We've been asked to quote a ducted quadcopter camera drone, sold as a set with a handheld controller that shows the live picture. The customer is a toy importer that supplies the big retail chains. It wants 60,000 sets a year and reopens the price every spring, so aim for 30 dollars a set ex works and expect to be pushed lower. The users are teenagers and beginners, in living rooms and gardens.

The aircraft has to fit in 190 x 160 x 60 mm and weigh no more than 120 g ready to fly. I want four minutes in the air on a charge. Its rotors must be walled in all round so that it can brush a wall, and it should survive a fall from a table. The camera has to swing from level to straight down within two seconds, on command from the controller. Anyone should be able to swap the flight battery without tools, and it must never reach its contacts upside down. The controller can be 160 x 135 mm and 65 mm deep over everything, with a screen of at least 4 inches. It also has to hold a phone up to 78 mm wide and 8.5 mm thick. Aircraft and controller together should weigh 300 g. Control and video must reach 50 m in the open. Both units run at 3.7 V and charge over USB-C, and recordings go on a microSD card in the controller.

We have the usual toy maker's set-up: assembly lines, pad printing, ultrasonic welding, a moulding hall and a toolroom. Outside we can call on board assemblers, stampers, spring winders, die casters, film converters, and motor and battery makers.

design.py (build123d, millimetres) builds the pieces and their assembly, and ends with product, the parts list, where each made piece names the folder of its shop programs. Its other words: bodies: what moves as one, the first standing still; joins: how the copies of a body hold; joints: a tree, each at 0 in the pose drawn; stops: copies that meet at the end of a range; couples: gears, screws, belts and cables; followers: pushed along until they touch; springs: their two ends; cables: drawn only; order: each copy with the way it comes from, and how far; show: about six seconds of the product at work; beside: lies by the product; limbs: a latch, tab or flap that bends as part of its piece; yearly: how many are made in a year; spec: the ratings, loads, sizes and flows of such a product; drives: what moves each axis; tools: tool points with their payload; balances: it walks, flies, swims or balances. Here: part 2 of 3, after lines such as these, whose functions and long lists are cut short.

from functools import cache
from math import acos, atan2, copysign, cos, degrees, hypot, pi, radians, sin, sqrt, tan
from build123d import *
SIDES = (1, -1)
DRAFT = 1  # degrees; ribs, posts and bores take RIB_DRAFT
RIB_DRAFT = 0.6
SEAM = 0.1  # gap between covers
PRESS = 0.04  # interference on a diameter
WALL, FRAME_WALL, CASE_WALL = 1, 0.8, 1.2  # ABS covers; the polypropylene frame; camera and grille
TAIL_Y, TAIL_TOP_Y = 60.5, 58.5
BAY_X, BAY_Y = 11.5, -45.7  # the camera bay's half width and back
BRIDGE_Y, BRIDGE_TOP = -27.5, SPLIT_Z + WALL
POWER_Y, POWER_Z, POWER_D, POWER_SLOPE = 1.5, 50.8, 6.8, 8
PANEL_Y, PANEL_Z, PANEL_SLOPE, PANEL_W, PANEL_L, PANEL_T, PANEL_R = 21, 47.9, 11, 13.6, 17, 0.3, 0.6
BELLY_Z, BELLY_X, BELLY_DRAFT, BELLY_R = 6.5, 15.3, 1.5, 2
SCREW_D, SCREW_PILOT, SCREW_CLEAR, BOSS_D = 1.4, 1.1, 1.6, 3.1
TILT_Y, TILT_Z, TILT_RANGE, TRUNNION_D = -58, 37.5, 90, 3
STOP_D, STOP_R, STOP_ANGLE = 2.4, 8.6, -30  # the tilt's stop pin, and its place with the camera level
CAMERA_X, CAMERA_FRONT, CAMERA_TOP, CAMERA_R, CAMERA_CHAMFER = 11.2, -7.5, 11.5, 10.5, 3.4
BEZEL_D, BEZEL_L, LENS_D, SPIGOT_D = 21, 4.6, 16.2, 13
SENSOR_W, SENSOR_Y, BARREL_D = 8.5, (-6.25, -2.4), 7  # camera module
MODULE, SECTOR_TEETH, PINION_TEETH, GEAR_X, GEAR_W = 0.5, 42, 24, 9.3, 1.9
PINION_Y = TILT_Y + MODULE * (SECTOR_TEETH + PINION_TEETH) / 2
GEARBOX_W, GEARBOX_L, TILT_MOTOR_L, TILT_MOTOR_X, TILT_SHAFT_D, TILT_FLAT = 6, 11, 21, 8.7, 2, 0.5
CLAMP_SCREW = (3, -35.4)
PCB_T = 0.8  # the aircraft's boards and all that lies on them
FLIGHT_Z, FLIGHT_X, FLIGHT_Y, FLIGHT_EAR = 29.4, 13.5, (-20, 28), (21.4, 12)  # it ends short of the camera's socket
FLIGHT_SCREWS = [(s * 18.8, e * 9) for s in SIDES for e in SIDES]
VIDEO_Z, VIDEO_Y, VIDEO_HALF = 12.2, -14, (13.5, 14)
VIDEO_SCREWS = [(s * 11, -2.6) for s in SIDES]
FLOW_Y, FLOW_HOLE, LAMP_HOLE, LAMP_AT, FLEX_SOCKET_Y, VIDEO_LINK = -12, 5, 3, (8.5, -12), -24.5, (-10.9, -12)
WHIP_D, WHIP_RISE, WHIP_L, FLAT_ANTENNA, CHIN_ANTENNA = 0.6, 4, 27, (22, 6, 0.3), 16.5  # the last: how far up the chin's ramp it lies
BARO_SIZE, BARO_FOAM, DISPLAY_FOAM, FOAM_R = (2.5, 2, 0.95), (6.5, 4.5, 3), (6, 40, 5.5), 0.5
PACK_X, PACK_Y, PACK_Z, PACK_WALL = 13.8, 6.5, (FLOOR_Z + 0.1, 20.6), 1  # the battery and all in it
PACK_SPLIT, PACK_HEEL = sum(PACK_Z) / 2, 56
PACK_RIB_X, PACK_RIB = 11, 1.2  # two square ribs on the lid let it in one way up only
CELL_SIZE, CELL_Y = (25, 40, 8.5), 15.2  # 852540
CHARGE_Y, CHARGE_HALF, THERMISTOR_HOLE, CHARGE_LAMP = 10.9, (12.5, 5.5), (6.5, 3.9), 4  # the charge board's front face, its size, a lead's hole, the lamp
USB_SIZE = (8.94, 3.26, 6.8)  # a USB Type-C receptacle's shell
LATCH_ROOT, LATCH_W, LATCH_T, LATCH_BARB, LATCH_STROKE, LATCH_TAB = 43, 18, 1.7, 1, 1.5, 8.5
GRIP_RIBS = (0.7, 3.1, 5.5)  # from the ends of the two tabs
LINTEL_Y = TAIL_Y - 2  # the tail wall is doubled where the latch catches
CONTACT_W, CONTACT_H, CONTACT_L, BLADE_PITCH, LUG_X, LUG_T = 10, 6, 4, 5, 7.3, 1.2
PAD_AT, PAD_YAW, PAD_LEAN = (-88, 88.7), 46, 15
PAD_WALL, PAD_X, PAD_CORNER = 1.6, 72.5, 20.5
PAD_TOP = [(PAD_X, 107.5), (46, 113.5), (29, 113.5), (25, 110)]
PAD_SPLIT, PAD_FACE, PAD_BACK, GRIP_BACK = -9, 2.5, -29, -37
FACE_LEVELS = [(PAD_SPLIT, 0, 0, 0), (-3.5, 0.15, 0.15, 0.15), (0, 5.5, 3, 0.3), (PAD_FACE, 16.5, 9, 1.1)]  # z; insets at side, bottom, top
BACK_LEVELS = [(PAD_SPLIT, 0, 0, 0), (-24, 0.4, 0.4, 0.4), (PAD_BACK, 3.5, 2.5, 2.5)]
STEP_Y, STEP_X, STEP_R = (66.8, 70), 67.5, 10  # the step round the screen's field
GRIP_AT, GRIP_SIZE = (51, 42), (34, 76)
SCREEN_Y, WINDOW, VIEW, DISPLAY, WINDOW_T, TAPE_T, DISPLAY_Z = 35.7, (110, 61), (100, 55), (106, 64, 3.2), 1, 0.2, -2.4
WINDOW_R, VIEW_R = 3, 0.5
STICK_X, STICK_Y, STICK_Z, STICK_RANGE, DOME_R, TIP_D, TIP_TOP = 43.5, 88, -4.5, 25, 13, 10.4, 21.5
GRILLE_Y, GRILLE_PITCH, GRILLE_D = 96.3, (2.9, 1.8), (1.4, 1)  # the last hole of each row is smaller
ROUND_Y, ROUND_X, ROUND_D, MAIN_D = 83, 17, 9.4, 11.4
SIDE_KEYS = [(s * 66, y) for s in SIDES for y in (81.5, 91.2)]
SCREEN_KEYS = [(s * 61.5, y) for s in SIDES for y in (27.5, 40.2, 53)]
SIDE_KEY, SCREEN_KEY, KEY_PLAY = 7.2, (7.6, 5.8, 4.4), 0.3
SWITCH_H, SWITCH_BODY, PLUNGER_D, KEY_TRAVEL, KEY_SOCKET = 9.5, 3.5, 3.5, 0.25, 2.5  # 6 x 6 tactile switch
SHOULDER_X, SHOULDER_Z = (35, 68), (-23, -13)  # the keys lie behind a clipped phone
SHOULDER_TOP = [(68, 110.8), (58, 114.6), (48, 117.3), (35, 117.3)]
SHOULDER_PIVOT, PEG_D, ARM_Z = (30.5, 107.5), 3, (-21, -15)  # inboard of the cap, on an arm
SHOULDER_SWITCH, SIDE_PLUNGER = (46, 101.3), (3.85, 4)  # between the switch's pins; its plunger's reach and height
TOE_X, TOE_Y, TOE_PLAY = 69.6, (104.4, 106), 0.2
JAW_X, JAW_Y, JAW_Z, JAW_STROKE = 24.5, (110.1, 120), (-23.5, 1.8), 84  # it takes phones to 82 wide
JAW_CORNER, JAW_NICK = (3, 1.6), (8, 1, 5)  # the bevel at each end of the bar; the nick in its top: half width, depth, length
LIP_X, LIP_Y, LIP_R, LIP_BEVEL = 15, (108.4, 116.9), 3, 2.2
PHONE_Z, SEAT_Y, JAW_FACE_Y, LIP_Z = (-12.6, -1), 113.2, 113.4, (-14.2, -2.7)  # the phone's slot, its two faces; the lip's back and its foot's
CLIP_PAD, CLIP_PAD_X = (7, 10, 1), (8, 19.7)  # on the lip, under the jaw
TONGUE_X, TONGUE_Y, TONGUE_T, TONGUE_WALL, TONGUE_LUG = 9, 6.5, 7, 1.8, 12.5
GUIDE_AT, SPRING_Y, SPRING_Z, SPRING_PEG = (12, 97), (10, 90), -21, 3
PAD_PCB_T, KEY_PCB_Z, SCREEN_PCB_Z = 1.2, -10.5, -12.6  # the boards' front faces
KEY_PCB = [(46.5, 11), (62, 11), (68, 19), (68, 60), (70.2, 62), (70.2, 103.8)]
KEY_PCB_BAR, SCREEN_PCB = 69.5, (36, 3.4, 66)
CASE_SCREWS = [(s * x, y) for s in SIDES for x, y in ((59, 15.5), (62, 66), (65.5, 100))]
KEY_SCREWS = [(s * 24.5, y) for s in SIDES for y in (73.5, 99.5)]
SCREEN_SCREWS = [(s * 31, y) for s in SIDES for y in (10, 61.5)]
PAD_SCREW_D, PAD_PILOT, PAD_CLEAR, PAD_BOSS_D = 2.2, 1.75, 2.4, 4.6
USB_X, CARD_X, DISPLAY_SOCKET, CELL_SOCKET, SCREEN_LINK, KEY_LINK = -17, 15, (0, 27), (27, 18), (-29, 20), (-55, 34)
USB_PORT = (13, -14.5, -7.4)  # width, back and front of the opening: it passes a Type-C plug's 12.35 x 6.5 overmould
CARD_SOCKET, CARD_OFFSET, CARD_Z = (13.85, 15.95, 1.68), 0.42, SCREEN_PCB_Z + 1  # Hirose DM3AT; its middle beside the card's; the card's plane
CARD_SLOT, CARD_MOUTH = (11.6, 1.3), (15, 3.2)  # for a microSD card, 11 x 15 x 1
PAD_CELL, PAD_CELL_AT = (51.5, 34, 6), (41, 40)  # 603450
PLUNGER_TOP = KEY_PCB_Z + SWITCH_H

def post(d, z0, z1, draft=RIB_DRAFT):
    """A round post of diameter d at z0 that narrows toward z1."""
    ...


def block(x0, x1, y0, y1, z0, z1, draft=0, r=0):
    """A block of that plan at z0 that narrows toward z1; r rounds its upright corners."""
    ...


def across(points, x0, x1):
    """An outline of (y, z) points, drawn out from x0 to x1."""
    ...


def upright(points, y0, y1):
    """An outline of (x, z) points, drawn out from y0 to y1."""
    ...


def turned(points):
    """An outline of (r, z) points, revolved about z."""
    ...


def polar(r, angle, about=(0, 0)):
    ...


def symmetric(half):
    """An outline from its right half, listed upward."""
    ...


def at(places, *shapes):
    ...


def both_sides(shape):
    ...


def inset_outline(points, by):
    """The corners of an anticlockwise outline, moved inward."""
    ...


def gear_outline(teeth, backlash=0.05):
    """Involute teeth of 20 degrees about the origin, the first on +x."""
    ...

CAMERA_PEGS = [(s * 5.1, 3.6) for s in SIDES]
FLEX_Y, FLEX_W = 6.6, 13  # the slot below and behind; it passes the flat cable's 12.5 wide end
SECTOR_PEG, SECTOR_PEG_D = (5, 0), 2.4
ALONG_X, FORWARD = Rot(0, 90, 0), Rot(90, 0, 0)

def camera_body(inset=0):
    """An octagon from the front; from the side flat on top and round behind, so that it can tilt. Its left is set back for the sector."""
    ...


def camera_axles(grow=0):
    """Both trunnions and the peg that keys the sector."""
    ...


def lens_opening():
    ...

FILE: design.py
def camera_half(way):
    """Upper (1) or lower (-1), with ribs that trap the camera module and bosses for the pegs."""
    floor, grip, back = way * ((CAMERA_TOP if way > 0 else CAMERA_R) - 0.5), SENSOR_W / 2 + 0.05, SENSOR_Y[1] + 0.05
    with BuildPart() as inside:
        add([*both_sides(block(1.8, 3.2, CAMERA_FRONT, back + 0.5, floor, way * grip, RIB_DRAFT)),
             *both_sides(block(1.8, grip + 1.3, back - 0.05, back + 1.35, floor, way * 2.5, RIB_DRAFT)),
             *both_sides(block(grip - 0.05, grip + 1.3, CAMERA_FRONT, back + 0.5, floor, way * 2.5, RIB_DRAFT)), *at(CAMERA_PEGS, post(3.9, floor, 0))])
        add(camera_body(CASE_WALL / 2), mode=Mode.INTERSECT)
    with BuildPart() as half:
        add(camera_body())
        add([camera_body(CASE_WALL), block(-15, 15, -15, 15, 0, -15 * way)], mode=Mode.SUBTRACT)
        add(inside.part.solids())
        add(lens_opening(), mode=Mode.SUBTRACT)
    return half.part


def make_camera_top():
    with BuildPart() as top:
        add(camera_half(1))
        add([*camera_axles(0.1), *at(CAMERA_PEGS, post(1.3, 0, 3, 0))], mode=Mode.SUBTRACT)
    return top.part


def flex_slot():
    return block(-FLEX_W / 2, FLEX_W / 2, FLEX_Y - 0.6, FLEX_Y + 0.6, -CAMERA_R, -5.5)


def make_camera_bottom():
    with BuildPart() as bottom:
        add(camera_half(-1))
        add([*camera_axles(), *at(CAMERA_PEGS, turned([(0, -0.5), (0.62, -0.5), (0.62, 2.2), (0.45, 2.5), (0, 2.5)]))])
        add(flex_slot(), mode=Mode.SUBTRACT)
    return bottom.part


def make_lens_bezel():
    """Along z, out from the housing's front: a rim with a bead, a seat for the window, a dish down to the lens."""
    r, seat, top = BEZEL_D / 2, LENS_D / 2 + 0.1, BEZEL_L
    with BuildPart() as bezel:
        add(turned([(r, 0), (r - 0.1, top - 0.9), (r - 0.6, top - 0.4), (seat + 1.05, top - 0.4), (seat + 0.8, top), (seat + 0.25, top), (seat, top - 0.3), (seat, top - 1.3),
                    (seat - 0.9, top - 1.3), (5.2, top - 1.9), (5, top - 2.2), (2.9, top - 2.8), (2.9, 0.9), (SPIGOT_D / 2 - 1, 1.2), (SPIGOT_D / 2 - 1, -0.8), (SPIGOT_D / 2 - 0.3, -0.8),
                    (SPIGOT_D / 2 - 0.05, -0.5), (SPIGOT_D / 2 - 0.05, 0), (SPIGOT_D / 2 + 0.05, 0), (SPIGOT_D / 2 + 0.1, 2), (r - 1.05, 2.4), (r - 1, 0)]))
    return bezel.part


def make_lens_window():
    r = LENS_D / 2
    with BuildPart() as window:
        with BuildSketch(Plane.XZ):
            with BuildLine():
                Polyline((r - 0.8, 0), (r, 0), (r, 1))
                TangentArc((0, 2), (r, 1), tangent=(1, 0))
                Line((0, 2), (0, 0.9))
                TangentArc((0, 0.9), (r - 0.8, 0), tangent=(1, 0))
            make_face()
        revolve(axis=Axis.Z)
    return window.part


def make_camera_module():
    with BuildPart() as module:
        add(block(-SENSOR_W / 2, SENSOR_W / 2, *SENSOR_Y, -SENSOR_W / 2, SENSOR_W / 2))
        add(FORWARD * turned([(0, -SENSOR_Y[0] - 0.5), (BARREL_D / 2, -SENSOR_Y[0] - 0.5), (BARREL_D / 2, 8.3), (2.75, 8.3), (2.75, 9.9), (2, 9.9), (1.6, 9.5), (0, 9.5)]))
        with Locations((0, -7.6, 0)):
            Sphere(2.3)
    return module.part


def make_tilt_sector():
    """Along z, which lies on the tilt axis: teeth over a quarter turn and two more at each end, and the stop pin."""
    tip = MODULE * (SECTOR_TEETH / 2 + 1)
    step = 360 / SECTOR_TEETH
    with BuildPart() as sector:
        with BuildSketch():
            add(gear_outline(SECTOR_TEETH))
            Polygon((0, 0), *[polar(2 * tip, a) for a in (-13.5 * step, -75, -30, 2.5 * step)], align=None, mode=Mode.INTERSECT)
            SlotCenterPoint((SECTOR_PEG[0] / 2, 0), SECTOR_PEG, 5.4)
            Circle(TRUNNION_D / 2 + 0.05, mode=Mode.SUBTRACT)
            with Locations(SECTOR_PEG):
                Circle(SECTOR_PEG_D / 2 + 0.05, mode=Mode.SUBTRACT)
        extrude(amount=GEAR_W)
        with Locations(polar(STOP_R, STOP_ANGLE)):
            add(post(STOP_D, GEAR_W, GEAR_W + 1.4, 0))
    return sector.part


def shaft_section(d):
    with BuildSketch() as section:
        Circle(d / 2)
        with Locations((0, d - TILT_FLAT)):
            Rectangle(d, d, mode=Mode.SUBTRACT)
    return section.sketch


def make_tilt_pinion():
    """Pressed on the flat of the gearbox's shaft."""
    with BuildPart() as pinion:
        with BuildSketch():
            add(gear_outline(PINION_TEETH), rotation=180 / PINION_TEETH)
            add(shaft_section(TILT_SHAFT_D - PRESS), mode=Mode.SUBTRACT)
        extrude(amount=GEAR_W)
        add(post(TILT_SHAFT_D + 0.5, 0, 0.3, 45), mode=Mode.SUBTRACT)
    return pinion.part


def make_tilt_motor_case():
    """Along z, the gearbox's face on z = 0."""
    with BuildPart() as case:
        add(block(-GEARBOX_W / 2, GEARBOX_W / 2, -GEARBOX_W / 2, GEARBOX_W / 2, 0, -GEARBOX_L, 0, 0.8))
        add(post(GEARBOX_W, -GEARBOX_L, -TILT_MOTOR_L, 0))
        add(post(TILT_SHAFT_D + 0.06, 0, -3, 0), mode=Mode.SUBTRACT)
    return case.part


def make_tilt_motor_shaft():
    with BuildPart() as shaft:
        add(post(TILT_SHAFT_D, -2.9, 0.4, 0))
        extrude(Pos(0, 0, 0.4) * shaft_section(TILT_SHAFT_D), GEAR_X + GEAR_W - TILT_MOTOR_X - 0.4)
    return shaft.part


def make_motor_clamp():
    """A strap over the tilt gearbox, its screw at the origin."""
    back = PINION_Y + GEARBOX_W / 2 - CLAMP_SCREW[1]
    with BuildPart() as clamp:
        add(block(-4.5, 4.5, back - GEARBOX_W + 0.2, 2.4, 0, 1.2, DRAFT, 1))
        add(block(-4, 4, back, back + 1.2, 0, -3.5, RIB_DRAFT))
        add(post(SCREW_CLEAR, -1, 2, 0), mode=Mode.SUBTRACT)
    return clamp.part


def make_vent_grille():
    """The perforated back of the camera bay; x across, y up, z through it."""
    top, half = 50.85, BAY_X + 0.6
    with BuildPart() as grille:
        with BuildSketch():
            with BuildLine():
                Polyline((-half, top), (-half, BRIDGE_TOP), (GEAR_X - 0.5, BRIDGE_TOP), (GEAR_X - 0.5, 43.8), (half, 43.8), (half, top))
                ThreePointArc((half, top), (0, top + 1.55), (-half, top))
            make_face()
            for row in range(3):
                with Locations((0, 49.4 - 1.9 * row)):
                    with GridLocations(2.2, 0, 10 - row % 2, 1):
                        Circle(0.5, mode=Mode.SUBTRACT)
        extrude(amount=CASE_WALL)
    return grille.part


# ---------------------------------------------------------------- the aircraft's fittings, boards and battery

POWER_FOOT = FLIGHT_Z + PCB_T + SWITCH_H - KEY_SOCKET
POWER_FLANGE = (10.1, 11.3)


def plunger_socket(z):
    """Takes a switch's plunger; its mouth at z, with a lead-in."""
    r = (PLUNGER_D - PRESS) / 2
    return turned([(0, z), (r + 0.25, z), (r, z + 0.3), (r, z + KEY_SOCKET), (0, z + KEY_SOCKET)])


def make_power_key():
    """Flush with the back; its stem is pushed on the flight board's switch, and a flange under the shell keeps it there."""
    r, top, (low, high) = POWER_D / 2, POWER_Z - POWER_FOOT, POWER_FLANGE
    with BuildPart() as key:
        add(turned([(0, 0), (r - 0.4, 0), (r - 0.25, low), (r + 0.9, low), (r + 0.9, high), (r + 0.03, high), (r - 0.03, top + 1), (0, top + 1)]))
        add(Pos(0, 0, top) * Rot(-POWER_SLOPE, 0, 0) * block(-9, 9, -9, 9, 0, 5), mode=Mode.SUBTRACT)
        fillet(key.faces().sort_by(Axis.Z)[-1].edges(), 0.3)
        add(plunger_socket(0), mode=Mode.SUBTRACT)
        add(post(PLUNGER_D - 0.7, KEY_SOCKET, top - 1.5, DRAFT), mode=Mode.SUBTRACT)
    return key.part


def make_icon_panel():
    with BuildPart() as panel:
        add(block(-PANEL_W / 2, PANEL_W / 2, -PANEL_L / 2, PANEL_L / 2, 0, PANEL_T, 0, PANEL_R))
    return panel.part


def make_status_lens():
    """Soft and clear."""
    r, under = LAMP_HOLE / 2, -FRAME_WALL
    with BuildPart() as lens:
        add(turned([(0, under - 0.8), (r - 0.4, under - 0.8), (r + 0.25, under - 0.2), (r + 0.25, under), (r, under), (r, 0), (2.2, 0), (2.2, 1), (1.3, 1), (1.2, 2.8), (0, 2.8)]))
    return lens.part


def make_barometer():
    with BuildPart() as sensor:
        Box(*BARO_SIZE, align=(Align.CENTER, Align.CENTER, Align.MIN))
    return sensor.part


def foam_block(width, length, thickness):
    with BuildPart() as foam:
        with BuildSketch():
            RectangleRounded(width, length, FOAM_R)
        extrude(amount=thickness)
    return foam.part


def make_sensor_foam():
    """Lies over the barometer and keeps the rotors' wash from it."""
    return foam_block(*BARO_FOAM)


def board(outline, radius, holes, hole_d, thickness):
    with BuildPart() as pcb:
        with BuildSketch() as plan:
            Polygon(*outline, align=None)
            fillet(plan.vertices(), radius)
            for hole in holes:
                with Locations(hole):
                    Circle(hole_d / 2, mode=Mode.SUBTRACT)
        extrude(amount=thickness)
    return pcb.part


FLIGHT_OUTLINE = symmetric([(FLIGHT_X, FLIGHT_Y[0]), (FLIGHT_X, -FLIGHT_EAR[1] - 4), (FLIGHT_X + 4, -FLIGHT_EAR[1]), (FLIGHT_EAR[0], -FLIGHT_EAR[1]),
                            FLIGHT_EAR, (FLIGHT_X + 4, FLIGHT_EAR[1]), (FLIGHT_X, FLIGHT_EAR[1] + 4), (FLIGHT_X, FLIGHT_Y[1])])
VIDEO_OUTLINE = symmetric([(VIDEO_HALF[0], VIDEO_Y - VIDEO_HALF[1]), (VIDEO_HALF[0], VIDEO_Y + VIDEO_HALF[1])])


def make_flight_board():
    return board(FLIGHT_OUTLINE, 1, FLIGHT_SCREWS, SCREW_CLEAR, PCB_T)


def make_video_board():
    return board(VIDEO_OUTLINE, 1, VIDEO_SCREWS, SCREW_CLEAR, PCB_T)


def make_flow_camera():
    """Looks down through the belly, along its z."""
    with BuildPart() as module:
        add(block(-3, 3, -3, 3, 0, 3, 0, 0.3))
        add(turned([(0, 3), (2.3, 3), (2.3, VIDEO_Z - BELLY_Z - 0.2), (1.6, VIDEO_Z - BELLY_Z - 0.2), (0.7, 4.7), (0, 4.7)]))
    return module.part


PACK_END = TAIL_Y - 0.4
LATCH_Y, TAB_END = LINTEL_Y - 0.3, PACK_END + LATCH_TAB  # the barb's face, just inside the tail wall; the end of both tabs
CHARGE_BACK, CHARGE_USB = CHARGE_Y + PCB_T, 0.1 - PACK_X  # the charge board's back; the mouth of its USB socket


@cache
def pack(inset=0):
    """The battery case, drafted both ways from its seam; with an inset, the room in it."""
    front, back, x = PACK_Y + inset, PACK_END - inset, PACK_X - inset
    with BuildPart() as case:
        add([block(-x, x, front, back, PACK_SPLIT, z, DRAFT, 1.4 - inset) for z in (PACK_Z[0] + inset, PACK_Z[1] - inset)])
        add(across([(PACK_HEEL - 1.3 * inset, BELLY_Z), (65, BELLY_Z), (65, PACK_SPLIT - 1), (PACK_END + 0.7 - 1.3 * inset, PACK_SPLIT - 1)], -20, 20), mode=Mode.SUBTRACT)
    return case.part


def pack_openings():
    """Across the seam: for the blade socket, with a slit above it for the charge lamp, and for the USB socket."""
    x, z = CONTACT_W / 2 + 0.03, CONTACT_H / 2 + 0.03
    with BuildPart() as holes:
        with BuildSketch(Plane.YZ.offset(-PACK_X - 1)):
            with Locations((CHARGE_Y - USB_SIZE[1] / 2, PACK_SPLIT)):
                SlotOverall(USB_SIZE[0] + 0.1, USB_SIZE[1] + 0.1, rotation=90)
        extrude(amount=PACK_WALL + 1.3)
        add(block(-x, x, PACK_Y - 1, PACK_Y + 2, PACK_SPLIT - z, PACK_SPLIT + z))
        add(block(-0.6, 0.6, PACK_Y - 1, PACK_Y + 2, PACK_SPLIT, PACK_SPLIT + CHARGE_LAMP + 0.5))
    return holes.part.solids()


def pack_half(way):
    """Upper (1) or lower (-1), closed all round the cell; the charge board stands between a rib behind it and one in the corner before it."""
    root = PACK_Z[way > 0] - way * PACK_WALL / 2
    with BuildPart() as half:
        add(pack())
        add([pack(PACK_WALL), *pack_openings()], mode=Mode.SUBTRACT)
        add(block(-20, 20, 0, 70, PACK_SPLIT, PACK_SPLIT + 10 * way), mode=Mode.INTERSECT)
        add([block(-1.2, 1.2, CHARGE_BACK, CHARGE_BACK + 1.1, root, PACK_SPLIT + way, RIB_DRAFT),
             block(CHARGE_HALF[0] - 0.8, PACK_X - PACK_WALL / 2, CHARGE_Y - 1.1, CHARGE_Y, root, PACK_SPLIT + way, RIB_DRAFT)])
    return half.part


def grip_ribs(z, way):
    return [across([(TAB_END - y + a, z + way * b) for a, b in ((-0.65, -0.1), (0.65, -0.1), (0.45, 0.6), (-0.45, 0.6))], -LATCH_W / 2, LATCH_W / 2) for y in GRIP_RIBS]


def make_battery_tray():
    """Lower half of the battery case. Its pegs locate the lid, a tongue stops the latch before it is overbent, and the thumb lies under its tab.."""
    x, y, w, under = PACK_X - PACK_WALL, CHARGE_BACK + 0.6, LATCH_W / 2, PACK_SPLIT - 1.4
    with BuildPart() as lower:
        add(pack_half(-1))
        add([*both_sides(block(x - 1.6, x + 0.4, y, y + 2.6, PACK_Z[0] + 0.5, PACK_SPLIT, RIB_DRAFT)),
             *both_sides(block(x - 1.45, x - 0.1, y + 0.2, y + 2.4, PACK_SPLIT, PACK_SPLIT + 1.5, 3))])
        add(block(-w - 0.8, w + 0.8, PACK_END - PACK_WALL, PACK_END, PACK_SPLIT, PACK_Z[1] - LATCH_T - LATCH_STROKE, RIB_DRAFT))
        add([block(-w, w, PACK_END - 0.6, TAB_END, under, PACK_SPLIT), *grip_ribs(under, -1)])
    return lower.part


def make_battery_lid():
    """Upper half, with the two key ribs and a latch that catches inside the tail wall."""
    top, w, barb = PACK_Z[1], LATCH_W / 2, PACK_Z[1] + LATCH_BARB + 0.15
    with BuildPart() as lid:
        add(pack_half(1))
        add(block(-w - 1, w + 1, LATCH_ROOT, 70, PACK_SPLIT - 1, top + 1), mode=Mode.SUBTRACT)
        add(across([(LATCH_ROOT - 6, top - PACK_WALL), (LATCH_ROOT - 1, top - LATCH_T), (TAB_END, top - LATCH_T), (TAB_END, top), (LATCH_Y, top), (LATCH_Y, barb),
                    (LATCH_Y - 0.6, barb), (LATCH_Y - 4, top), (LATCH_ROOT - 6, top)], -w, w))
        add(grip_ribs(top, 1))
        add(both_sides(across([(PACK_Y + 0.3, top - 0.1), (PACK_END - 0.3, top - 0.1), (PACK_END - 0.3, top + PACK_RIB), (PACK_Y + 0.6, top + PACK_RIB)],
                              PACK_RIB_X - PACK_RIB / 2, PACK_RIB_X + PACK_RIB / 2)))
    return lid.part


def make_charge_board():
    """Stands across the battery's front."""
    return board(symmetric([(CHARGE_HALF[0], -CHARGE_HALF[1]), CHARGE_HALF]), 0.5, [], 0, PCB_T)


def make_flight_cell():
    with BuildPart() as cell:
        add(block(-CELL_SIZE[0] / 2, CELL_SIZE[0] / 2, 0, CELL_SIZE[1], 0, CELL_SIZE[2]))
        fillet(cell.edges().filter_by(Axis.Y), 1.5)
        add(block(-10, 10, -1.8, 0, 2.2, CELL_SIZE[2] - 1))  # protection board under tape
    return cell.part


def make_battery_contacts():
    """Two blades that point to +y from a block with two screw lugs."""
    with BuildPart() as contacts:
        add(block(-CONTACT_W / 2, CONTACT_W / 2, -CONTACT_L, 0, -CONTACT_H / 2, CONTACT_H / 2))
        add(block(-LUG_X - 1.8, LUG_X + 1.8, -CONTACT_L, 0, -LUG_T, 0, 0, 1.5))
        add(both_sides(Pos(LUG_X, -CONTACT_L / 2) * post(SCREW_CLEAR, -LUG_T, 0, 0)), mode=Mode.SUBTRACT)
        add(both_sides(block(BLADE_PITCH / 2 - 0.3, BLADE_PITCH / 2 + 0.3, 0, 3.4, -1.5, 1.5)))
    return contacts.part


def make_battery_socket():
    """The mating half, which stands on the charge board."""
    with BuildPart() as socket:
        add(block(-CONTACT_W / 2, CONTACT_W / 2, 0, CHARGE_Y - PACK_Y, -CONTACT_H / 2, CONTACT_H / 2))
        add(both_sides(block(BLADE_PITCH / 2 - 0.32, BLADE_PITCH / 2 + 0.32, 0, 3.6, -1.7, 1.7)), mode=Mode.SUBTRACT)
    return socket.part


# ---------------------------------------------------------------- bought parts of both units

# poles, pitch, length beyond the end pins, depth, height, height with the plug
CONNECTORS = {"Pico-SPOX": (2, 1.5, 3, 3.3, 4.7, 5.8), "PH": (2, 2.0, 3.9, 4.5, 6, 8), "PH 3": (3, 2.0, 3.9, 4.5, 6, 8), "PicoBlade": (4, 1.25, 3, 3.2, 4.2, 5.6)}


def socket(kind):
    """An upright wire-to-board socket with a keyway."""
    poles, pitch, more, depth, high, _ = CONNECTORS[kind]
    x, y = ((poles - 1) * pitch + more) / 2, depth / 2
    with BuildPart() as part:
        add(block(-x, x, -y, y, 0, high))
        add([block(0.5 - x, x - 0.5, 0.5 - y, y - 0.5, 1.2, high), block(-0.6, 0.6, -y, 0, 1.8, high)], mode=Mode.SUBTRACT)
    return part.part


def plug(kind):
    poles, pitch, more, depth, high, top = CONNECTORS[kind]
    x, y = ((poles - 1) * pitch + more) / 2, depth / 2
    with BuildPart() as part:
        add([block(0.5 - x - PRESS / 2, x - 0.5 + PRESS / 2, 0.5 - y, y - 0.5, 1.2, high), block(-0.55, 0.55, -y, 0, 2, high), block(-x, x, -y, y - 0.3, high, top)])
    return part.part


def make_motor_socket():
    return socket("Pico-SPOX")


def make_motor_plug():
    return plug("Pico-SPOX")


def make_power_socket():
    return socket("PH")


def make_power_plug():
    return plug("PH")


def make_cell_socket():
    return socket("PH 3")


def make_cell_plug():
    return plug("PH 3")


def make_signal_socket():
    return socket("PicoBlade")


def make_signal_plug():
    return plug("PicoBlade")


def flat_socket(poles):
    """For a flat cable of 0.5 pitch, which enters from -y."""
    x = poles / 4 + 1.8
    with BuildPart() as part:
        add(block(-x, x, -2.4, 2.4, 0, 2))
        add(block(1.4 - x, x - 1.4, -2.4, 0.8, 0.7, 1.2), mode=Mode.SUBTRACT)
    return part.part


def make_camera_socket():
    return flat_socket(24)


def make_display_socket():
    return flat_socket(40)


def make_switch_body():
    with BuildPart() as case:
        add([block(-3, 3, -3, 3, 0, SWITCH_BODY - 0.4), block(-2.85, 2.85, -2.85, 2.85, SWITCH_BODY - 0.4, SWITCH_BODY)])
        with GridLocations(6.6, 0, 2, 1):
            add(block(-0.5, 0.5, -0.6, 0.6, 0, 0.3))
        add(post(PLUNGER_D + 0.1, SWITCH_BODY - 0.8 - KEY_TRAVEL, SWITCH_BODY, 0), mode=Mode.SUBTRACT)
    return case.part


def make_switch_plunger():
    with BuildPart() as plunger:
        add(post(PLUNGER_D, SWITCH_BODY - 0.8, SWITCH_H, 0))
        chamfer(plunger.edges().group_by(Axis.Z)[-1], 0.15)
    return plunger.part


def make_wire_antenna():
    """A quarter wave at 2.4 GHz: up from the board, then along y."""
    with BuildPart() as wire:
        with BuildLine(Plane.YZ) as path:
            FilletPolyline((0, 0), (0, WHIP_RISE), (WHIP_L, WHIP_RISE), radius=2)
        with BuildSketch():
            Circle(WHIP_D / 2)
        sweep(path=path.line)
    return wire.part


def make_flat_antenna():
    with BuildPart() as film:
        with BuildSketch():
            RectangleRounded(*FLAT_ANTENNA[:2], 0.5)
        extrude(amount=FLAT_ANTENNA[2])
    return film.part


def tapping_screw(d, length):
    """Pan head with a cross recess; it cuts its own thread."""
    r, head = 0.95 * d, 0.83 * d
    with BuildPart() as screw:
        add(turned([(0, -length), (0.1 * d, -length), (d / 2, 0.8 * d - length), (d / 2, 0), (r, 0), (r, 0.55 * head), (0.68 * r, head), (0, head)]))
        for angle in (0, 90):
            add(Rot(0, 0, angle) * block(-0.5 * d, 0.5 * d, -0.11 * d, 0.11 * d, 0.45 * head, head), mode=Mode.SUBTRACT)
    return screw.part


# ---------------------------------------------------------------- controller

FLOOR_SLOPE = tan(radians(PAD_LEAN))
PAD_FLOOR = PAD_BACK + PAD_WALL
TONGUE_Z = (JAW_Z[0], JAW_Z[0] + TONGUE_T)
GUIDE_Z = TONGUE_Z[1] + 0.2


def pad_outline(z, side, bottom, top):
    """The controller seen from the front, drawn in by so much at its sides, bottom and top."""
    (x0, y0), (x1, y1), (x2, _), (x3, y3) = PAD_TOP
    x, r = PAD_X - side, PAD_CORNER - 0.8 * min(side, 12)
    half = [(x, bottom), (x, y0 + side * (y1 - y0) / (x0 - x1) - top), (x1 - 0.1 * top, y1 - top), (x2 + 0.4 * top, y1 - top), (x3 + 0.4 * top, y3 - top)]
    with BuildSketch(Plane.XY.offset(z)) as outline:
        Polygon(*symmetric(half), align=None)
        fillet(outline.vertices().group_by(Axis.Y)[0], r)
        fillet([v for v in outline.vertices() if v.Y > 100 and abs(v.X) > x - 0.1], 1.5)
    return outline.sketch


@cache
def pad_front(inset=0):
    """The front's outside: bevelled flanks, a raised field for the sticks, a step down to the screen."""
    (z0, *_), (z1, s1, b1, t1), (z2, s2, b2, t2), (z3, s3, b3, t3) = FACE_LEVELS
    levels = [(z0, inset, inset, inset), (z1 - 0.5 * inset, s1 + inset, b1 + inset, t1 + inset),
              (z2 - inset, s2 + 0.4 * inset, b2 + 0.5 * inset, t2 + inset), (z3 - inset, s3 + 0.1 * inset, b3, t3 + inset)]
    with BuildPart() as front:
        loft([pad_outline(*level) for level in levels], ruled=True)
        low, high = (y + 0.35 * inset for y in STEP_Y)
        for z, more in ((0, 0), (2 * PAD_FACE, 2 * (high - low))):
            with BuildSketch(Plane.XY.offset(z - inset)):
                RectangleRounded(2 * (STEP_X + more), 2 * (low + more), STEP_R + more)
        loft(ruled=True, mode=Mode.SUBTRACT)
    return front.part


@cache
def pad_back(inset=0):
    """The back's outside with its two grips; the bottom slopes, so that the controller stands leaning."""
    levels = [(z + k * inset / 2, s + (1 - 0.25 * k) * inset, b + inset, t + (1 - 0.25 * k) * inset) for k, (z, s, b, t) in enumerate(BACK_LEVELS)]
    levels[1] = (BACK_LEVELS[1][0] + 0.3 * inset, *(v + inset for v in BACK_LEVELS[1][1:]))
    with BuildPart() as back:
        loft([pad_outline(*level) for level in levels], ruled=True)
        for s in SIDES:
            for z, less in ((PAD_BACK + 2, 0), (GRIP_BACK + 2.5, 1.5), (GRIP_BACK, 4)):
                with BuildSketch(Plane.XY.offset(z + inset * (1 if less > 2 else 0.5))):
                    with Locations((s * GRIP_AT[0], GRIP_AT[1])):
                        by = less + inset * (0.45 if less > 2 else 0.95)
                        RectangleRounded(GRIP_SIZE[0] - 2 * by, GRIP_SIZE[1] - 2 * by, 14.5 - by)
            loft(ruled=True)
        lift = inset / cos(radians(PAD_LEAN))
        add(across([(lift - 2 * FLOOR_SLOPE, PAD_SPLIT + 2), (-5, PAD_SPLIT + 2), (-5, PAD_SPLIT - 35), (lift + 35 * FLOOR_SLOPE, PAD_SPLIT - 35)], -80, 80), mode=Mode.SUBTRACT)
    return back.part


def side_key_outline(grow=0):
    with BuildSketch() as outline:
        RectangleRounded(SIDE_KEY + 2 * grow, SIDE_KEY + 2 * grow, 1.5 + grow)
    return outline.sketch


def screen_key_outline(grow=0):
    """Narrower toward the screen, which lies at -x."""
    length, wide, narrow = SCREEN_KEY
    with BuildSketch() as outline:
        Polygon(*inset_outline([(length / 2, -wide / 2), (length / 2, wide / 2), (0, wide / 2), (-length / 2, narrow / 2), (-length / 2, -narrow / 2), (0, -wide / 2)], -grow), align=None)
        fillet([v for v in outline.vertices() if abs(v.X) > 1], 1.4 + grow)
    return outline.sketch


def shoulder_gap():
    """In the rear shell's rim."""
    return block(SHOULDER_X[0] - 0.5, SHOULDER_X[1] + 0.5, SHOULDER_PIVOT[1] - 1.7, 120, PAD_SPLIT + 1, SHOULDER_Z[0] - 0.3, RIB_DRAFT)


def shoulder_tab():
    """On the front shell's rim: it closes that gap as far as the key.."""
    (x0, y0), (x1, y1), *_ = PAD_TOP
    edge = [(x, y1 - SEAM - max(x - x1, 0) * (y1 - y0) / (x0 - x1)) for x in (SHOULDER_X[1] + 0.3, x1, SHOULDER_X[0] - 0.3)]
    outline = [*edge, *[(x, y - PAD_WALL + 0.2) for x, y in edge[::-1]]]
    with BuildPart() as tab:
        for z, less in ((PAD_SPLIT, 0), (SHOULDER_Z[1] + 0.3, 0.05)):
            with BuildSketch(Plane.XY.offset(z)):
                Polygon(*inset_outline(outline, less), align=None)
        loft(ruled=True)
    return tab.part


STICKS = [(s * STICK_X, STICK_Y) for s in SIDES]
ROUND_KEYS = [(s * ROUND_X, ROUND_Y) for s in SIDES]
PIVOTS = [(s * SHOULDER_PIVOT[0], SHOULDER_PIVOT[1]) for s in SIDES]
WELL = [(16, PAD_FACE), (13.9, PAD_FACE + 2), (12.4, PAD_FACE + 2), (12.2, PAD_FACE + 1.5), (10, PAD_FACE + 1.5)]  # the ring round a stick: r, z
ROOF = PAD_FACE - PAD_WALL


def key_holes():
    """The openings of the side and screen keys, and the buzzer's grille."""
    with BuildPart() as holes:
        with BuildSketch(Plane.XY.offset(-5)):
            with Locations(*SIDE_KEYS):
                add(side_key_outline(KEY_PLAY))
            with Locations(*[Pos(x, y) * Rot(0, 0, 180 * (x < 0)) for x, y in SCREEN_KEYS]):
                add(screen_key_outline(KEY_PLAY))
            for row in (-1, 0, 1):
                with Locations((0, GRILLE_Y + row * GRILLE_PITCH[1])):
                    with GridLocations(GRILLE_PITCH[0], 0, 5 - abs(row), 1):
                        Circle(GRILLE_D[0] / 2)
                    with GridLocations(GRILLE_PITCH[0] * (6 - abs(row)), 0, 2, 1):
                        Circle(GRILLE_D[1] / 2)
        extrude(amount=8)
    return holes.part.solids()


LIP_FOOT = symmetric([(LIP_X - LIP_BEVEL, LIP_Y[0]), (LIP_X, LIP_Y[0] + LIP_BEVEL)])


def lip_pocket():
    outline = [*LIP_FOOT[:2], (LIP_X, LIP_Y[1]), (-LIP_X, LIP_Y[1]), *LIP_FOOT[2:]]
    with BuildPart() as pocket:
        for z, more in ((LIP_Z[1], 0.03), (2 * PAD_FACE, 0.15)):
            with BuildSketch(Plane.XY.offset(z)):
                Polygon(*inset_outline(outline, -more), align=None)
        loft(ruled=True)
    return pocket.part


ROUND_HOLES = [(ROUND_KEYS, ROUND_D / 2 + KEY_PLAY), ([(0, ROUND_Y)], MAIN_D / 2 + KEY_PLAY)]


def usb_port(start, end):
    return block(USB_X - USB_PORT[0] / 2, USB_X + USB_PORT[0] / 2, -1, SCREEN_PCB[1] + 0.5, start, end, DRAFT)


def front_notch():
    """In the front shell's rim, for the USB plug."""
    return usb_port(PAD_SPLIT - 1, USB_PORT[2])


def make_front_shell():
    x, y, top, fence = DISPLAY[0] / 2 + 0.15, DISPLAY[1] / 2 + 0.15, PAD_TOP[-1][1], DISPLAY_Z - 2.8
    screen = Pos(0, SCREEN_Y)
    with BuildPart() as shell:
        add([pad_front(), *at(STICKS, turned([(0, 1.2), (WELL[0][0] + 0.1, 1.2), *WELL, (0, WELL[-1][1])]))])
        add([pad_front(PAD_WALL), *at(STICKS, turned([(0, 0), (15.2, 0), (15.2, ROOF), (13.4, ROOF + 1.7), (WELL[-1][0], ROOF + 1.7), (WELL[-1][0], 8), (0, 8)])),
             front_notch()], mode=Mode.SUBTRACT)
        add([*at(STICKS, Pos(0, 0, STICK_Z) * Solid.make_sphere(DOME_R + 0.3, angle1=20))], mode=Mode.SUBTRACT)
        # a ledge and a fence for the display, seats of the round keys and the lip, tabs that close the slots of clip and shoulder keys, bosses
        add([screen * block(-WINDOW[0] / 2 - 1, WINDOW[0] / 2 + 1, -y, y, -1, DISPLAY_Z),
             *[f for y0 in (-27, 19) for f in both_sides(screen * block(x, x + 1.5, y0, y0 + 10, -1, fence, RIB_DRAFT))], *both_sides(screen * block(8, 18, y, y + 1.5, 0.2, fence, RIB_DRAFT)),
             *[w for places, r in ROUND_HOLES for w in at(places, turned([(0, -0.4), (r + 1.4, -0.4), (r + 2.4, ROOF + 0.1), (0, ROOF + 0.1)]))],
             block(-LIP_X - 1.7, LIP_X + 1.7, LIP_Y[0] - 1.7, top - 1.2, ROOF + 0.2, LIP_Z[1] - 1.5, RIB_DRAFT),
             block(-TONGUE_X - 0.1, TONGUE_X + 0.1, top - PAD_WALL, top - 0.1, PAD_SPLIT, GUIDE_Z, RIB_DRAFT),
             *both_sides(shoulder_tab()), *at(PIVOTS, post(PEG_D + 2.8, ROOF + 0.3, ARM_Z[1] + 0.2)),
             *at(KEY_SCREWS, post(PAD_BOSS_D + 0.2, ROOF + 0.3, KEY_PCB_Z)), *at(CASE_SCREWS, post(PAD_BOSS_D + 0.2, -0.7, KEY_PCB_Z))])
        add([screen * block(-WINDOW[0] / 2 - 0.15, WINDOW[0] / 2 + 0.15, -WINDOW[1] / 2 - 0.15, WINDOW[1] / 2 + 0.15, -WINDOW_T - TAPE_T, 1, 0, WINDOW_R + 0.15),
             screen * block(-VIEW[0] / 2 - 0.3, VIEW[0] / 2 + 0.3, -VIEW[1] / 2 - 0.3, VIEW[1] / 2 + 0.3, -5, 1),
             *[w for places, r in ROUND_HOLES for w in at(places, turned([(0, -1), (r, -1), (r, PAD_FACE - 1.2), (r + 1.7, PAD_FACE), (0, PAD_FACE)]))],
             *key_holes(), lip_pocket(), *at(PIVOTS, post(PEG_D + 0.25, ARM_Z[1], ROOF)),
             *at(CASE_SCREWS, post(PAD_PILOT, KEY_PCB_Z, KEY_PCB_Z + 7.5)), *at(KEY_SCREWS, post(PAD_PILOT, KEY_PCB_Z, ROOF))], mode=Mode.SUBTRACT)
    return shell.part


def rear_notches():
    """In the rear shell's rim, for the USB plug, the shoulder keys and the clip's tongue."""
    top = PAD_TOP[-1][1]
    return [usb_port(PAD_SPLIT + 1, USB_PORT[1]), *both_sides(shoulder_gap()), block(-TONGUE_X - 0.2, TONGUE_X + 0.2, top - 4, top + 1, TONGUE_Z[0] - 0.1, PAD_SPLIT + 1, -RIB_DRAFT)]

def card_way():
    """A funnel that takes a fingernail, then a slot that aims the card at its socket."""
    edge = SCREEN_PCB[1]
    with BuildPart() as way:
        for y, size in ((-20, CARD_MOUTH), (0, CARD_MOUTH), (edge - 0.9, CARD_SLOT), (edge + 0.5, CARD_SLOT)):
            with BuildSketch(Plane.XZ.offset(-y)):
                with Locations((CARD_X, CARD_Z)):
                    Rectangle(*size)
        loft(ruled=True)
    return way.part


def screw_well():
    """From the back down to a case screw's head."""
    return post(5, KEY_PCB_Z - PAD_PCB_T - PAD_WALL, GRIP_BACK - 1, -RIB_DRAFT)


GUIDE_SCREWS = [(s * GUIDE_AT[0], GUIDE_AT[1]) for s in SIDES]


def make_rear_shell():
    """, but for its edges."""
    board_back, screen_back, root, wall = KEY_PCB_Z - PAD_PCB_T, SCREEN_PCB_Z - PAD_PCB_T, PAD_FLOOR - 0.3, PAD_X - PAD_WALL
    fence, (cell_x, cell_y) = TONGUE_LUG + 0.2, PAD_CELL_AT
    with BuildPart() as inside:
        # pillars of the case screws, ribs under the cell and the key board, the wall of the card's slot
        add([*at(CASE_SCREWS, post(7.4, board_back, GRIP_BACK, -RIB_DRAFT)),
             *[block(GRIP_AT[0] - 18, GRIP_AT[0] + 18, y - 0.85, y + 0.85, GRIP_BACK, PAD_FLOOR, RIB_DRAFT) for y in (cell_y + 11 * k for k in (-1, 0, 1))],
             *[r for y in (38, 78) for r in both_sides(block(wall - 1.6, wall + 0.7, y - 0.85, y + 0.85, PAD_BACK, board_back, RIB_DRAFT))],
             block(CARD_X - 8.7, CARD_X + 8.7, 0, SCREEN_PCB[1] - 0.1, CARD_Z - 4, PAD_SPLIT, RIB_DRAFT)])
        # the tongue runs on two rails, and its lugs between two fences, of which one walls off the cell; two ribs keep the cell in place
        add([*both_sides(block(TONGUE_X - TONGUE_WALL + 0.1, TONGUE_X - 0.2, 0, PAD_TOP[-1][1] - 2, root, TONGUE_Z[0] - 0.1, RIB_DRAFT)),
             *both_sides(block(fence, fence + 1.4, 0, GUIDE_AT[1] - 0.4, root, TONGUE_Z[1], RIB_DRAFT)),
             *[block(fence + 0.7, cell_x - 20, y - 0.7, y + 0.7, root, PAD_FLOOR + 4, RIB_DRAFT) for y in (cell_y + s * (PAD_CELL[1] / 2 + 1.1) for s in SIDES)]])
        # a rib under the spring braces the shell's peg, and keeps the hook from dropping off the tongue's
        add(block(-0.7, 0.7, 0, PAD_TOP[-1][1] - 2, root, SPRING_Z - SPRING_D / 2 - 0.1, RIB_DRAFT))
        add(pad_back(PAD_WALL / 2), mode=Mode.INTERSECT)
    with BuildPart() as shell:
        add(pad_back())
        add([pad_back(PAD_WALL), *rear_notches()], mode=Mode.SUBTRACT)
        add([*inside.part.solids(), *at(PIVOTS, post(PEG_D + 2.8, root, ARM_Z[0] - 0.2)),
             *at(SCREEN_SCREWS, post(PAD_BOSS_D + 0.2, root, screen_back)), *at(GUIDE_SCREWS, post(PAD_BOSS_D + 0.2, root, GUIDE_Z)),
             Pos(0, SPRING_Y[0]) * post(SPRING_PEG, root, SPRING_Z + 2.3)])
        add([*at(CASE_SCREWS, screw_well(), post(PAD_CLEAR, board_back + 1, board_back - 3, 0)), *at(PIVOTS, post(PEG_D + 0.25, ARM_Z[0], PAD_FLOOR)),
             *at(SCREEN_SCREWS, post(PAD_PILOT, screen_back, PAD_FLOOR)), *at(GUIDE_SCREWS, post(PAD_PILOT, GUIDE_Z, PAD_FLOOR)), card_way()], mode=Mode.SUBTRACT)
    return shell.part


def make_screen_window():
    with BuildPart() as window:
        add(block(-WINDOW[0] / 2, WINDOW[0] / 2, -WINDOW[1] / 2, WINDOW[1] / 2, 0, WINDOW_T, 0, WINDOW_R))
    return window.part


def make_window_tape():
    with BuildPart() as tape:
        with BuildSketch():
            RectangleRounded(*WINDOW, WINDOW_R)
            RectangleRounded(*VIEW, VIEW_R, mode=Mode.SUBTRACT)
        extrude(amount=TAPE_T)
    return tape.part


def make_display():
    with BuildPart() as display:
        add(block(-DISPLAY[0] / 2, DISPLAY[0] / 2, -DISPLAY[1] / 2, DISPLAY[1] / 2, 0, -DISPLAY[2], 0, 1.5))
    return display.part


def make_display_pad():
    """Foam that is squeezed between the key board and the display's back."""
    return foam_block(*DISPLAY_FOAM)


KEY_FOOT = PLUNGER_TOP - KEY_SOCKET


def face_key(outline, top, slope=0):
    """A cap of that outline, pushed on its switch and kept there by two tabs under the shell; its origin is the middle of its foot."""
    reach = outline(0).bounding_box().max.Y + KEY_PLAY + 0.6
    with BuildPart() as key:
        loft([outline(0), Pos(0, 0, top - KEY_FOOT + 2) * outline(-0.08)], ruled=True)
        add(Pos(0, 0, top - KEY_FOOT) * Rot(0, slope, 0) * block(-9, 9, -9, 9, 0, 5), mode=Mode.SUBTRACT)
        chamfer(key.faces().sort_by(Axis.Z)[-1].edges(), 0.35)
        add(block(-2, 0.4, -reach, reach, 0, 1.2, DRAFT))
        add(plunger_socket(0), mode=Mode.SUBTRACT)
    return key.part


def make_side_key():
    return face_key(side_key_outline, 1.2, 15)


def make_screen_key():
    return face_key(screen_key_outline, 0.9)


FLANGE_Z = (1.6, 2.8)


def round_key(d):
    """A dished cap with a socket for its switch and a flange under the shell; the large one is cored round the socket."""
    r, top, hub, (low, high) = d / 2, PAD_FACE - 0.3 - KEY_FOOT, PLUNGER_D / 2 + 1.15, FLANGE_Z
    groove = [(hub + 0.05, top - 1.6), (r - 1.15, top - 1.6), (r - 1.1, low)] if d == MAIN_D else [(hub + 0.05, low)]
    with BuildPart() as key:
        add(turned([(0, 0), (hub, 0), *groove, (r + KEY_PLAY + 0.6, low), (r + KEY_PLAY + 0.6, high), (r, high), (r - 0.03, top - 0.4), (r - 0.45, top), (r - 1, top), (0, top - 0.25)]))
        add([plunger_socket(0), post(PLUNGER_D - 0.8, KEY_SOCKET, top - 1.6, DRAFT)], mode=Mode.SUBTRACT)
    return key.part


def make_round_key():
    return round_key(ROUND_D)


def make_main_key():
    return round_key(MAIN_D)


SHOULDER_PUSH = SHOULDER_SWITCH[1] + SIDE_PLUNGER[0]  # the tip of the side switch's plunger


@cache
def shoulder_cap(inset=0):
    """Along z here, which points up the controller; y runs toward its back."""
    (x0, x1), base = SHOULDER_X, SHOULDER_PIVOT[1]
    with BuildPart() as cap:
        add(block(x0 + inset, x1 - inset, -SHOULDER_Z[1] + inset, -SHOULDER_Z[0] - inset, base, 120, 2, 2 - inset))
        with BuildSketch(Plane.XZ):
            with BuildLine():
                line = [(x, y - inset * 1.05) for x, y in SHOULDER_TOP]
                ThreePointArc(*line[:3])
                Polyline(line[2], (x0 - 1, line[3][1]), (x0 - 1, 122), (x1, 122), line[0])
            make_face()
        extrude(amount=30, both=True, mode=Mode.SUBTRACT)
        if not inset:
            fillet([e for e in cap.edges() if e.bounding_box().min.Z > base + 1 and abs(e.center().X - SHOULDER_TOP[2][0]) > 0.5], 0.9)
    return cap.part


TOE_SPAN = (-SHOULDER_Z[1] + 2.2, -SHOULDER_Z[0] - 2.2)  # between the cap's round corners


def over_toe():
    return block(SHOULDER_X[1], TOE_X + 2, TOE_SPAN[0] - 0.5, TOE_SPAN[1] + 0.5, TOE_Y[1], SHOULDER_PIVOT[1] + 1)


def shoulder_key(side):
    """A hollow cap on an arm with two pegs, so that all of it lies outboard of the pivot; a finger under it reaches the side switch.
    Its toe stops under the shell, and on the case screw's pillar once the switch is pressed."""
    px, base = SHOULDER_PIVOT
    with BuildPart() as key:
        add(shoulder_cap())
        add(shoulder_cap(1.3), mode=Mode.SUBTRACT)
        add([block(px - 1, SHOULDER_X[0] + 1, -ARM_Z[1], -ARM_Z[0], base, base + 2.2), Pos(px, 0, base) * FORWARD * post(PEG_D, ARM_Z[0] - 3, ARM_Z[1] + 3, 0)])
        mid = PAD_PCB_T + SIDE_PLUNGER[1] - KEY_PCB_Z
        add(block(SHOULDER_SWITCH[0] - 0.8, SHOULDER_SWITCH[0] + 0.8, 0.7 - SHOULDER_Z[1], mid + 2.5, SHOULDER_TOP[2][1] - 1, SHOULDER_PUSH, RIB_DRAFT))
        add(block(SHOULDER_X[1] - 1.3, TOE_X, *TOE_SPAN, base, TOE_Y[0], RIB_DRAFT) - over_toe())
        if side < 0:
            mirror(about=Plane.YZ, mode=Mode.REPLACE)
    return key.part


def make_right_shoulder_key():
    return shoulder_key(1)


def make_left_shoulder_key():
    return shoulder_key(-1)


def make_side_switch_body():
    """C&K PTS645V: upright on its two pins, with a bracket that carries two more legs."""
    with BuildPart() as case:
        add([block(-3.75, 3.75, -0.9, 2.6, 0, SIDE_PLUNGER[1] + 3.2), *both_sides(block(3.3, 3.75, -4.2, -0.9, 0, 5))])
        add(Pos(0, 0, SIDE_PLUNGER[1]) * FORWARD * post(PLUNGER_D + 0.1, -2.6, KEY_TRAVEL - 1.8, 0), mode=Mode.SUBTRACT)
    return case.part


def make_side_switch_plunger():
    with BuildPart() as plunger:
        add(Pos(0, 0, SIDE_PLUNGER[1]) * FORWARD * post(PLUNGER_D, -SIDE_PLUNGER[0], -1.8, 0))
    return plunger.part


# The stick module's three parts lie about its pivot
LEVER_D, LEVER_TOP = 4, 13


def make_stick_frame():
    foot = KEY_PCB_Z - STICK_Z
    with BuildPart() as frame:
        add([block(-7, 7, -7, 7, foot, 3, 0, 0.8), block(7, 10, -4.5, 4.5, foot, 2), block(-4.5, 4.5, -10, -7, foot, 2)])  # with two potentiometers
        add([block(-6, 6, -6, 6, foot + 1, 3), ALONG_X * post(2.1, -7, 7, 0)], mode=Mode.SUBTRACT)
    return frame.part


def make_stick_yoke():
    with BuildPart() as yoke:
        add([block(-5.9, 5.9, -3.4, 3.4, -1.6, 1.6), ALONG_X * post(2, -6.9, 6.9, 0)])
        add([block(-4.6, 4.6, -2.1, 2.1, -2, 2), FORWARD * post(1.6, -3.4, 3.4, 0)], mode=Mode.SUBTRACT)
    return yoke.part


def make_stick_lever():
    with BuildPart() as lever:
        add([post(LEVER_D, -2, LEVER_TOP, 0), FORWARD * post(1.5, -3.3, 3.3, 0)])
        add(block(1.5, 3, -3, 3, LEVER_TOP - 5, LEVER_TOP), mode=Mode.SUBTRACT)
    return lever.part


DOME_SKIRT, TIP_H, TIP_WAIST = 10, 7, 3  # the skirt's angle above the pivot; the tip's height and its widest ring
TIP_FOOT = TIP_TOP - STICK_Z - TIP_H
DOME_COLLAR = 40 + STICK_RANGE  # the sphere ends at this angle, in a collar that the well's lip meets squarely at full throw


def make_stick_dome():
    """Covers the well, whose lip keeps it on the lever; its socket takes the lever's flat, its post the tip."""
    outer, inner, skirt, neck = DOME_R, DOME_R - 1.1, DOME_SKIRT, 3.6
    r, z = polar(outer, DOME_COLLAR)
    with BuildPart() as dome:
        with BuildSketch(Plane.XZ):
            with BuildLine():
                ThreePointArc(polar(outer, skirt), polar(outer, 40), (r, z))
                Line((r, z), (r - 0.05, z + 0.9))
                Spline((r - 0.05, z + 0.9), (neck, TIP_FOOT - 3), tangents=(polar(1, 140), polar(1, 100)))
                Polyline((neck, TIP_FOOT - 3), (neck - 0.1, TIP_FOOT), (2.2, TIP_FOOT), (2.2, TIP_FOOT + 2.5), (1.9, TIP_FOOT + 2.9), (0, TIP_FOOT + 2.9), (0, LEVER_TOP - 5),
                         (3.1, LEVER_TOP - 5), (3.15, LEVER_TOP - 1.5), (4.2, LEVER_TOP - 1.5), polar(inner, 68))
                ThreePointArc(polar(inner, 68), polar(inner, 40), (sqrt(inner ** 2 - polar(outer, skirt)[1] ** 2), polar(outer, skirt)[1]))
                Line((sqrt(inner ** 2 - polar(outer, skirt)[1] ** 2), polar(outer, skirt)[1]), polar(outer, skirt))
            make_face()
        revolve(axis=Axis.Z)
        add(post(LEVER_D - PRESS, LEVER_TOP - 5, LEVER_TOP, 0) - block(1.5 - PRESS / 2, 3, -3, 3, 0, 20), mode=Mode.SUBTRACT)
        add([post(LEVER_D + 0.5, LEVER_TOP - 5, LEVER_TOP - 4.7, 45), post(2.8, LEVER_TOP, TIP_FOOT, 2)], mode=Mode.SUBTRACT)
    return dome.part


def make_stick_tip():
    """A dished crown with twelve notches for the thumb."""
    r, high = TIP_D / 2, TIP_H
    with BuildPart() as tip:
        add(turned([(2.5, 0), (r - 1.5, 0), (r, TIP_WAIST), (r - 0.05, high - 0.7), (r - 0.6, high), (3.1, high), (2.2, high - 0.6), (0, high - 0.9), (0, high - 2.4), (2.15, high - 2.4), (2.25, 2.6), (2.25, 0.3)]))
        with PolarLocations(r - 1.15, 12):
            add(post(1.2, high + 0.5, high - 1.3, 3), mode=Mode.SUBTRACT)
    return tip.part


def jaw_slot():
    """Under the bar, for the phone's upper edge."""
    back, front = PHONE_Z
    return across([(JAW_FACE_Y, back), (JAW_FACE_Y, front), (JAW_Y[0] + 1, front + 0.1), (JAW_Y[0], front + 0.6), (80, front + 0.6), (80, back - 0.3), (JAW_Y[0], back - 0.3)], -40, 40)


LUG_TOP = GUIDE_AT[1] - PAD_BOSS_D / 2 - 0.05 - JAW_STROKE


def jaw_pockets(grow=0):
    """They core the bar and the lugs, and make the tongue a channel for the spring."""
    back, web, inner = JAW_Z[0] - grow, TONGUE_Z[1] - TONGUE_WALL + grow, TONGUE_X - TONGUE_WALL + grow
    low, high, end = JAW_Y[0] + 1.7 - grow, JAW_Y[1] - 1.7 + grow, JAW_X - 1.7 + grow
    lug = TONGUE_LUG - TONGUE_WALL - 0.5 + grow
    return [block(-inner, inner, 0, high - JAW_NICK[1], back, web, DRAFT), block(-lug, lug, 0, LUG_TOP - TONGUE_WALL + grow, back, web, DRAFT),
            *both_sides(block(TONGUE_X - grow, end, low, high, back, LIP_Z[0] - 1.9 + grow, DRAFT)),
            *both_sides(block(LIP_X + 1.7 - grow, end, JAW_FACE_Y + 1.5 - grow, high, back, PHONE_Z[1] - 0.5 + grow, DRAFT))]


def jaw_nick():
    return block(-JAW_NICK[0], JAW_NICK[0], JAW_Y[1] - JAW_NICK[1], JAW_Y[1] + 2, JAW_Z[0], JAW_Z[0] + JAW_NICK[2], DRAFT)


def make_clip_jaw():
    """The dark bar on top, which shuts over the lip. Lugs at the end of its tongue guide and stop it."""
    (bevel, deep), front = JAW_CORNER, JAW_Z[1]
    tongue = symmetric([(TONGUE_LUG - 0.8, TONGUE_Y), (TONGUE_LUG, TONGUE_Y + 0.8), (TONGUE_LUG, LUG_TOP), (TONGUE_X, LUG_TOP), (TONGUE_X, JAW_Y[0] + 1)])
    with BuildPart() as jaw:
        add(block(-JAW_X, JAW_X, *JAW_Y, *JAW_Z, RIB_DRAFT, 1.5))
        chamfer(jaw.faces().sort_by(Axis.Z)[-1].edges(), 0.7)
        add([*both_sides(upright([(JAW_X - 2 * bevel, front + deep), (JAW_X + bevel, front - 2 * deep), (JAW_X + bevel, front + deep)], 100, 130)), jaw_slot(), jaw_nick(),
             block(-LIP_X - 0.15, LIP_X + 0.15, 100, LIP_Y[1] + 0.03, LIP_Z[0] - 0.3, front + 1, -DRAFT, LIP_R)], mode=Mode.SUBTRACT)
        for z, less in zip(TONGUE_Z, (0, TONGUE_T * tan(radians(RIB_DRAFT)))):
            with BuildSketch(Plane.XY.offset(z)):
                Polygon(*inset_outline(tongue, less), align=None)
        loft(ruled=True)
        add(jaw_pockets(), mode=Mode.SUBTRACT)
        add(Pos(0, SPRING_Y[1]) * post(SPRING_PEG, TONGUE_Z[1] - 1, TONGUE_Z[0] + 0.2))
    return jaw.part


def lip_pockets(grow=0):
    """They core the lip from below."""
    x, top = LIP_X - LIP_BEVEL - 0.8 + grow, SEAT_Y - 1.5 + grow
    return [block(-x, x, y0 - grow, y1 + grow, LIP_Y[0] - 1, top, DRAFT) for y0, y1 in ((1.5 - PAD_FACE, -LIP_Z[1] - 1.4), (-LIP_Z[1], -LIP_Z[0] - 1.5))]


def make_clip_lip():
    """Along z here, which points up the controller; y runs toward its back."""
    front, back, waist, (far, near) = -PAD_FACE, -LIP_Z[0], LIP_Y[0] + LIP_BEVEL, PHONE_Z
    with BuildPart() as lip:
        add(block(-LIP_X, LIP_X, front, back, waist, LIP_Y[1], RIB_DRAFT))
        fillet(lip.faces().sort_by(Axis.Z)[-1].edges().sort_by(Axis.X)[::3], LIP_R)
        add(upright(LIP_FOOT, front, back))
        add([block(-20, 20, -LIP_Z[1], 20, 100, PAD_TOP[-1][1]), *lip_pockets(),
             across([(-near, SEAT_Y), (-far, SEAT_Y), (0.05 - far, LIP_Y[1] - 0.8), (0.55 - far, LIP_Y[1] + 0.1), (-near - 1, LIP_Y[1] + 0.1), (-near - 0.05, LIP_Y[1] - 1.2)], -20, 20)], mode=Mode.SUBTRACT)
    return lip.part


def make_clip_pad():
    """Self-adhesive rubber that grips the phone's edge."""
    return foam_block(*CLIP_PAD)


def make_clip_guide():
    """Bridges the tongue."""
    with BuildPart() as guide:
        add(block(-GUIDE_AT[0] - 3.2, GUIDE_AT[0] + 3.2, -4, 4, 0, PAD_WALL, DRAFT, 2))
        with GridLocations(2 * GUIDE_AT[0], 0, 2, 1):
            add(post(PAD_CLEAR, -1, 2, 0), mode=Mode.SUBTRACT)
    return guide.part


SPRING_D, SPRING_WIRE, SPRING_COILS, SPRING_FREE = 5, 0.5, 110, 64  # close-wound: 7 N on a phone 72 wide, 7.6 N wide open
SPRING_L = SPRING_Y[1] - SPRING_Y[0] - SPRING_PEG - 0.6


def make_clip_spring():
    with BuildPart() as spring:
        add(post(SPRING_D, 0, SPRING_L, 0))
        add(post(SPRING_D - 2 * SPRING_WIRE, 0, SPRING_L, 0), mode=Mode.SUBTRACT)
    return spring.part


KEY_OUTLINE = symmetric([(KEY_PCB[0][0], KEY_PCB_BAR), *KEY_PCB])
SCREEN_OUTLINE = symmetric([SCREEN_PCB[:2], SCREEN_PCB[::2]])


def make_key_board():
    return board(KEY_OUTLINE, 1, CASE_SCREWS + KEY_SCREWS, PAD_CLEAR, PAD_PCB_T)


def make_screen_board():
    return board(SCREEN_OUTLINE, 1, SCREEN_SCREWS, PAD_CLEAR, PAD_PCB_T)


def make_usb_socket():
    """USB Type-C receptacle; its mouth faces -y."""
    width, height, length = USB_SIZE
    with BuildPart() as usb:
        for size, depth, mode in (((width, height), length, Mode.ADD), ((8.34, 2.56), 6.2, Mode.SUBTRACT)):
            with BuildSketch(Plane.XZ):
                with Locations((0, height / 2)):
                    SlotOverall(*size)
            extrude(amount=-depth, mode=mode)
        add(block(-3.35, 3.35, 1.5, 6.3, 1.28, 1.98))
    return usb.part


def make_card_socket():
    """Push in, push out; about the card's middle, its mouth toward -y."""
    width, length, height = CARD_SOCKET
    with BuildPart() as holder:
        add(block(CARD_OFFSET - width / 2, CARD_OFFSET + width / 2, 0, length, 0, height))
        add(block(-5.6, 5.6, 0, 14.2, 0.45, 1.53), mode=Mode.SUBTRACT)
    return holder.part


def make_pad_cell():
    with BuildPart() as cell:
        Box(*PAD_CELL, align=(Align.CENTER, Align.CENTER, Align.MIN))
        fillet(cell.edges().filter_by(Axis.X), 1.2)
    return cell.part


# ---------------------------------------------------------------- where everything stands

PAD = Pos(*PAD_AT, -PAD_SPLIT * sin(radians(PAD_LEAN))) * Rot(0, 0, PAD_YAW) * Rot(90 - PAD_LEAN, 0, 0)
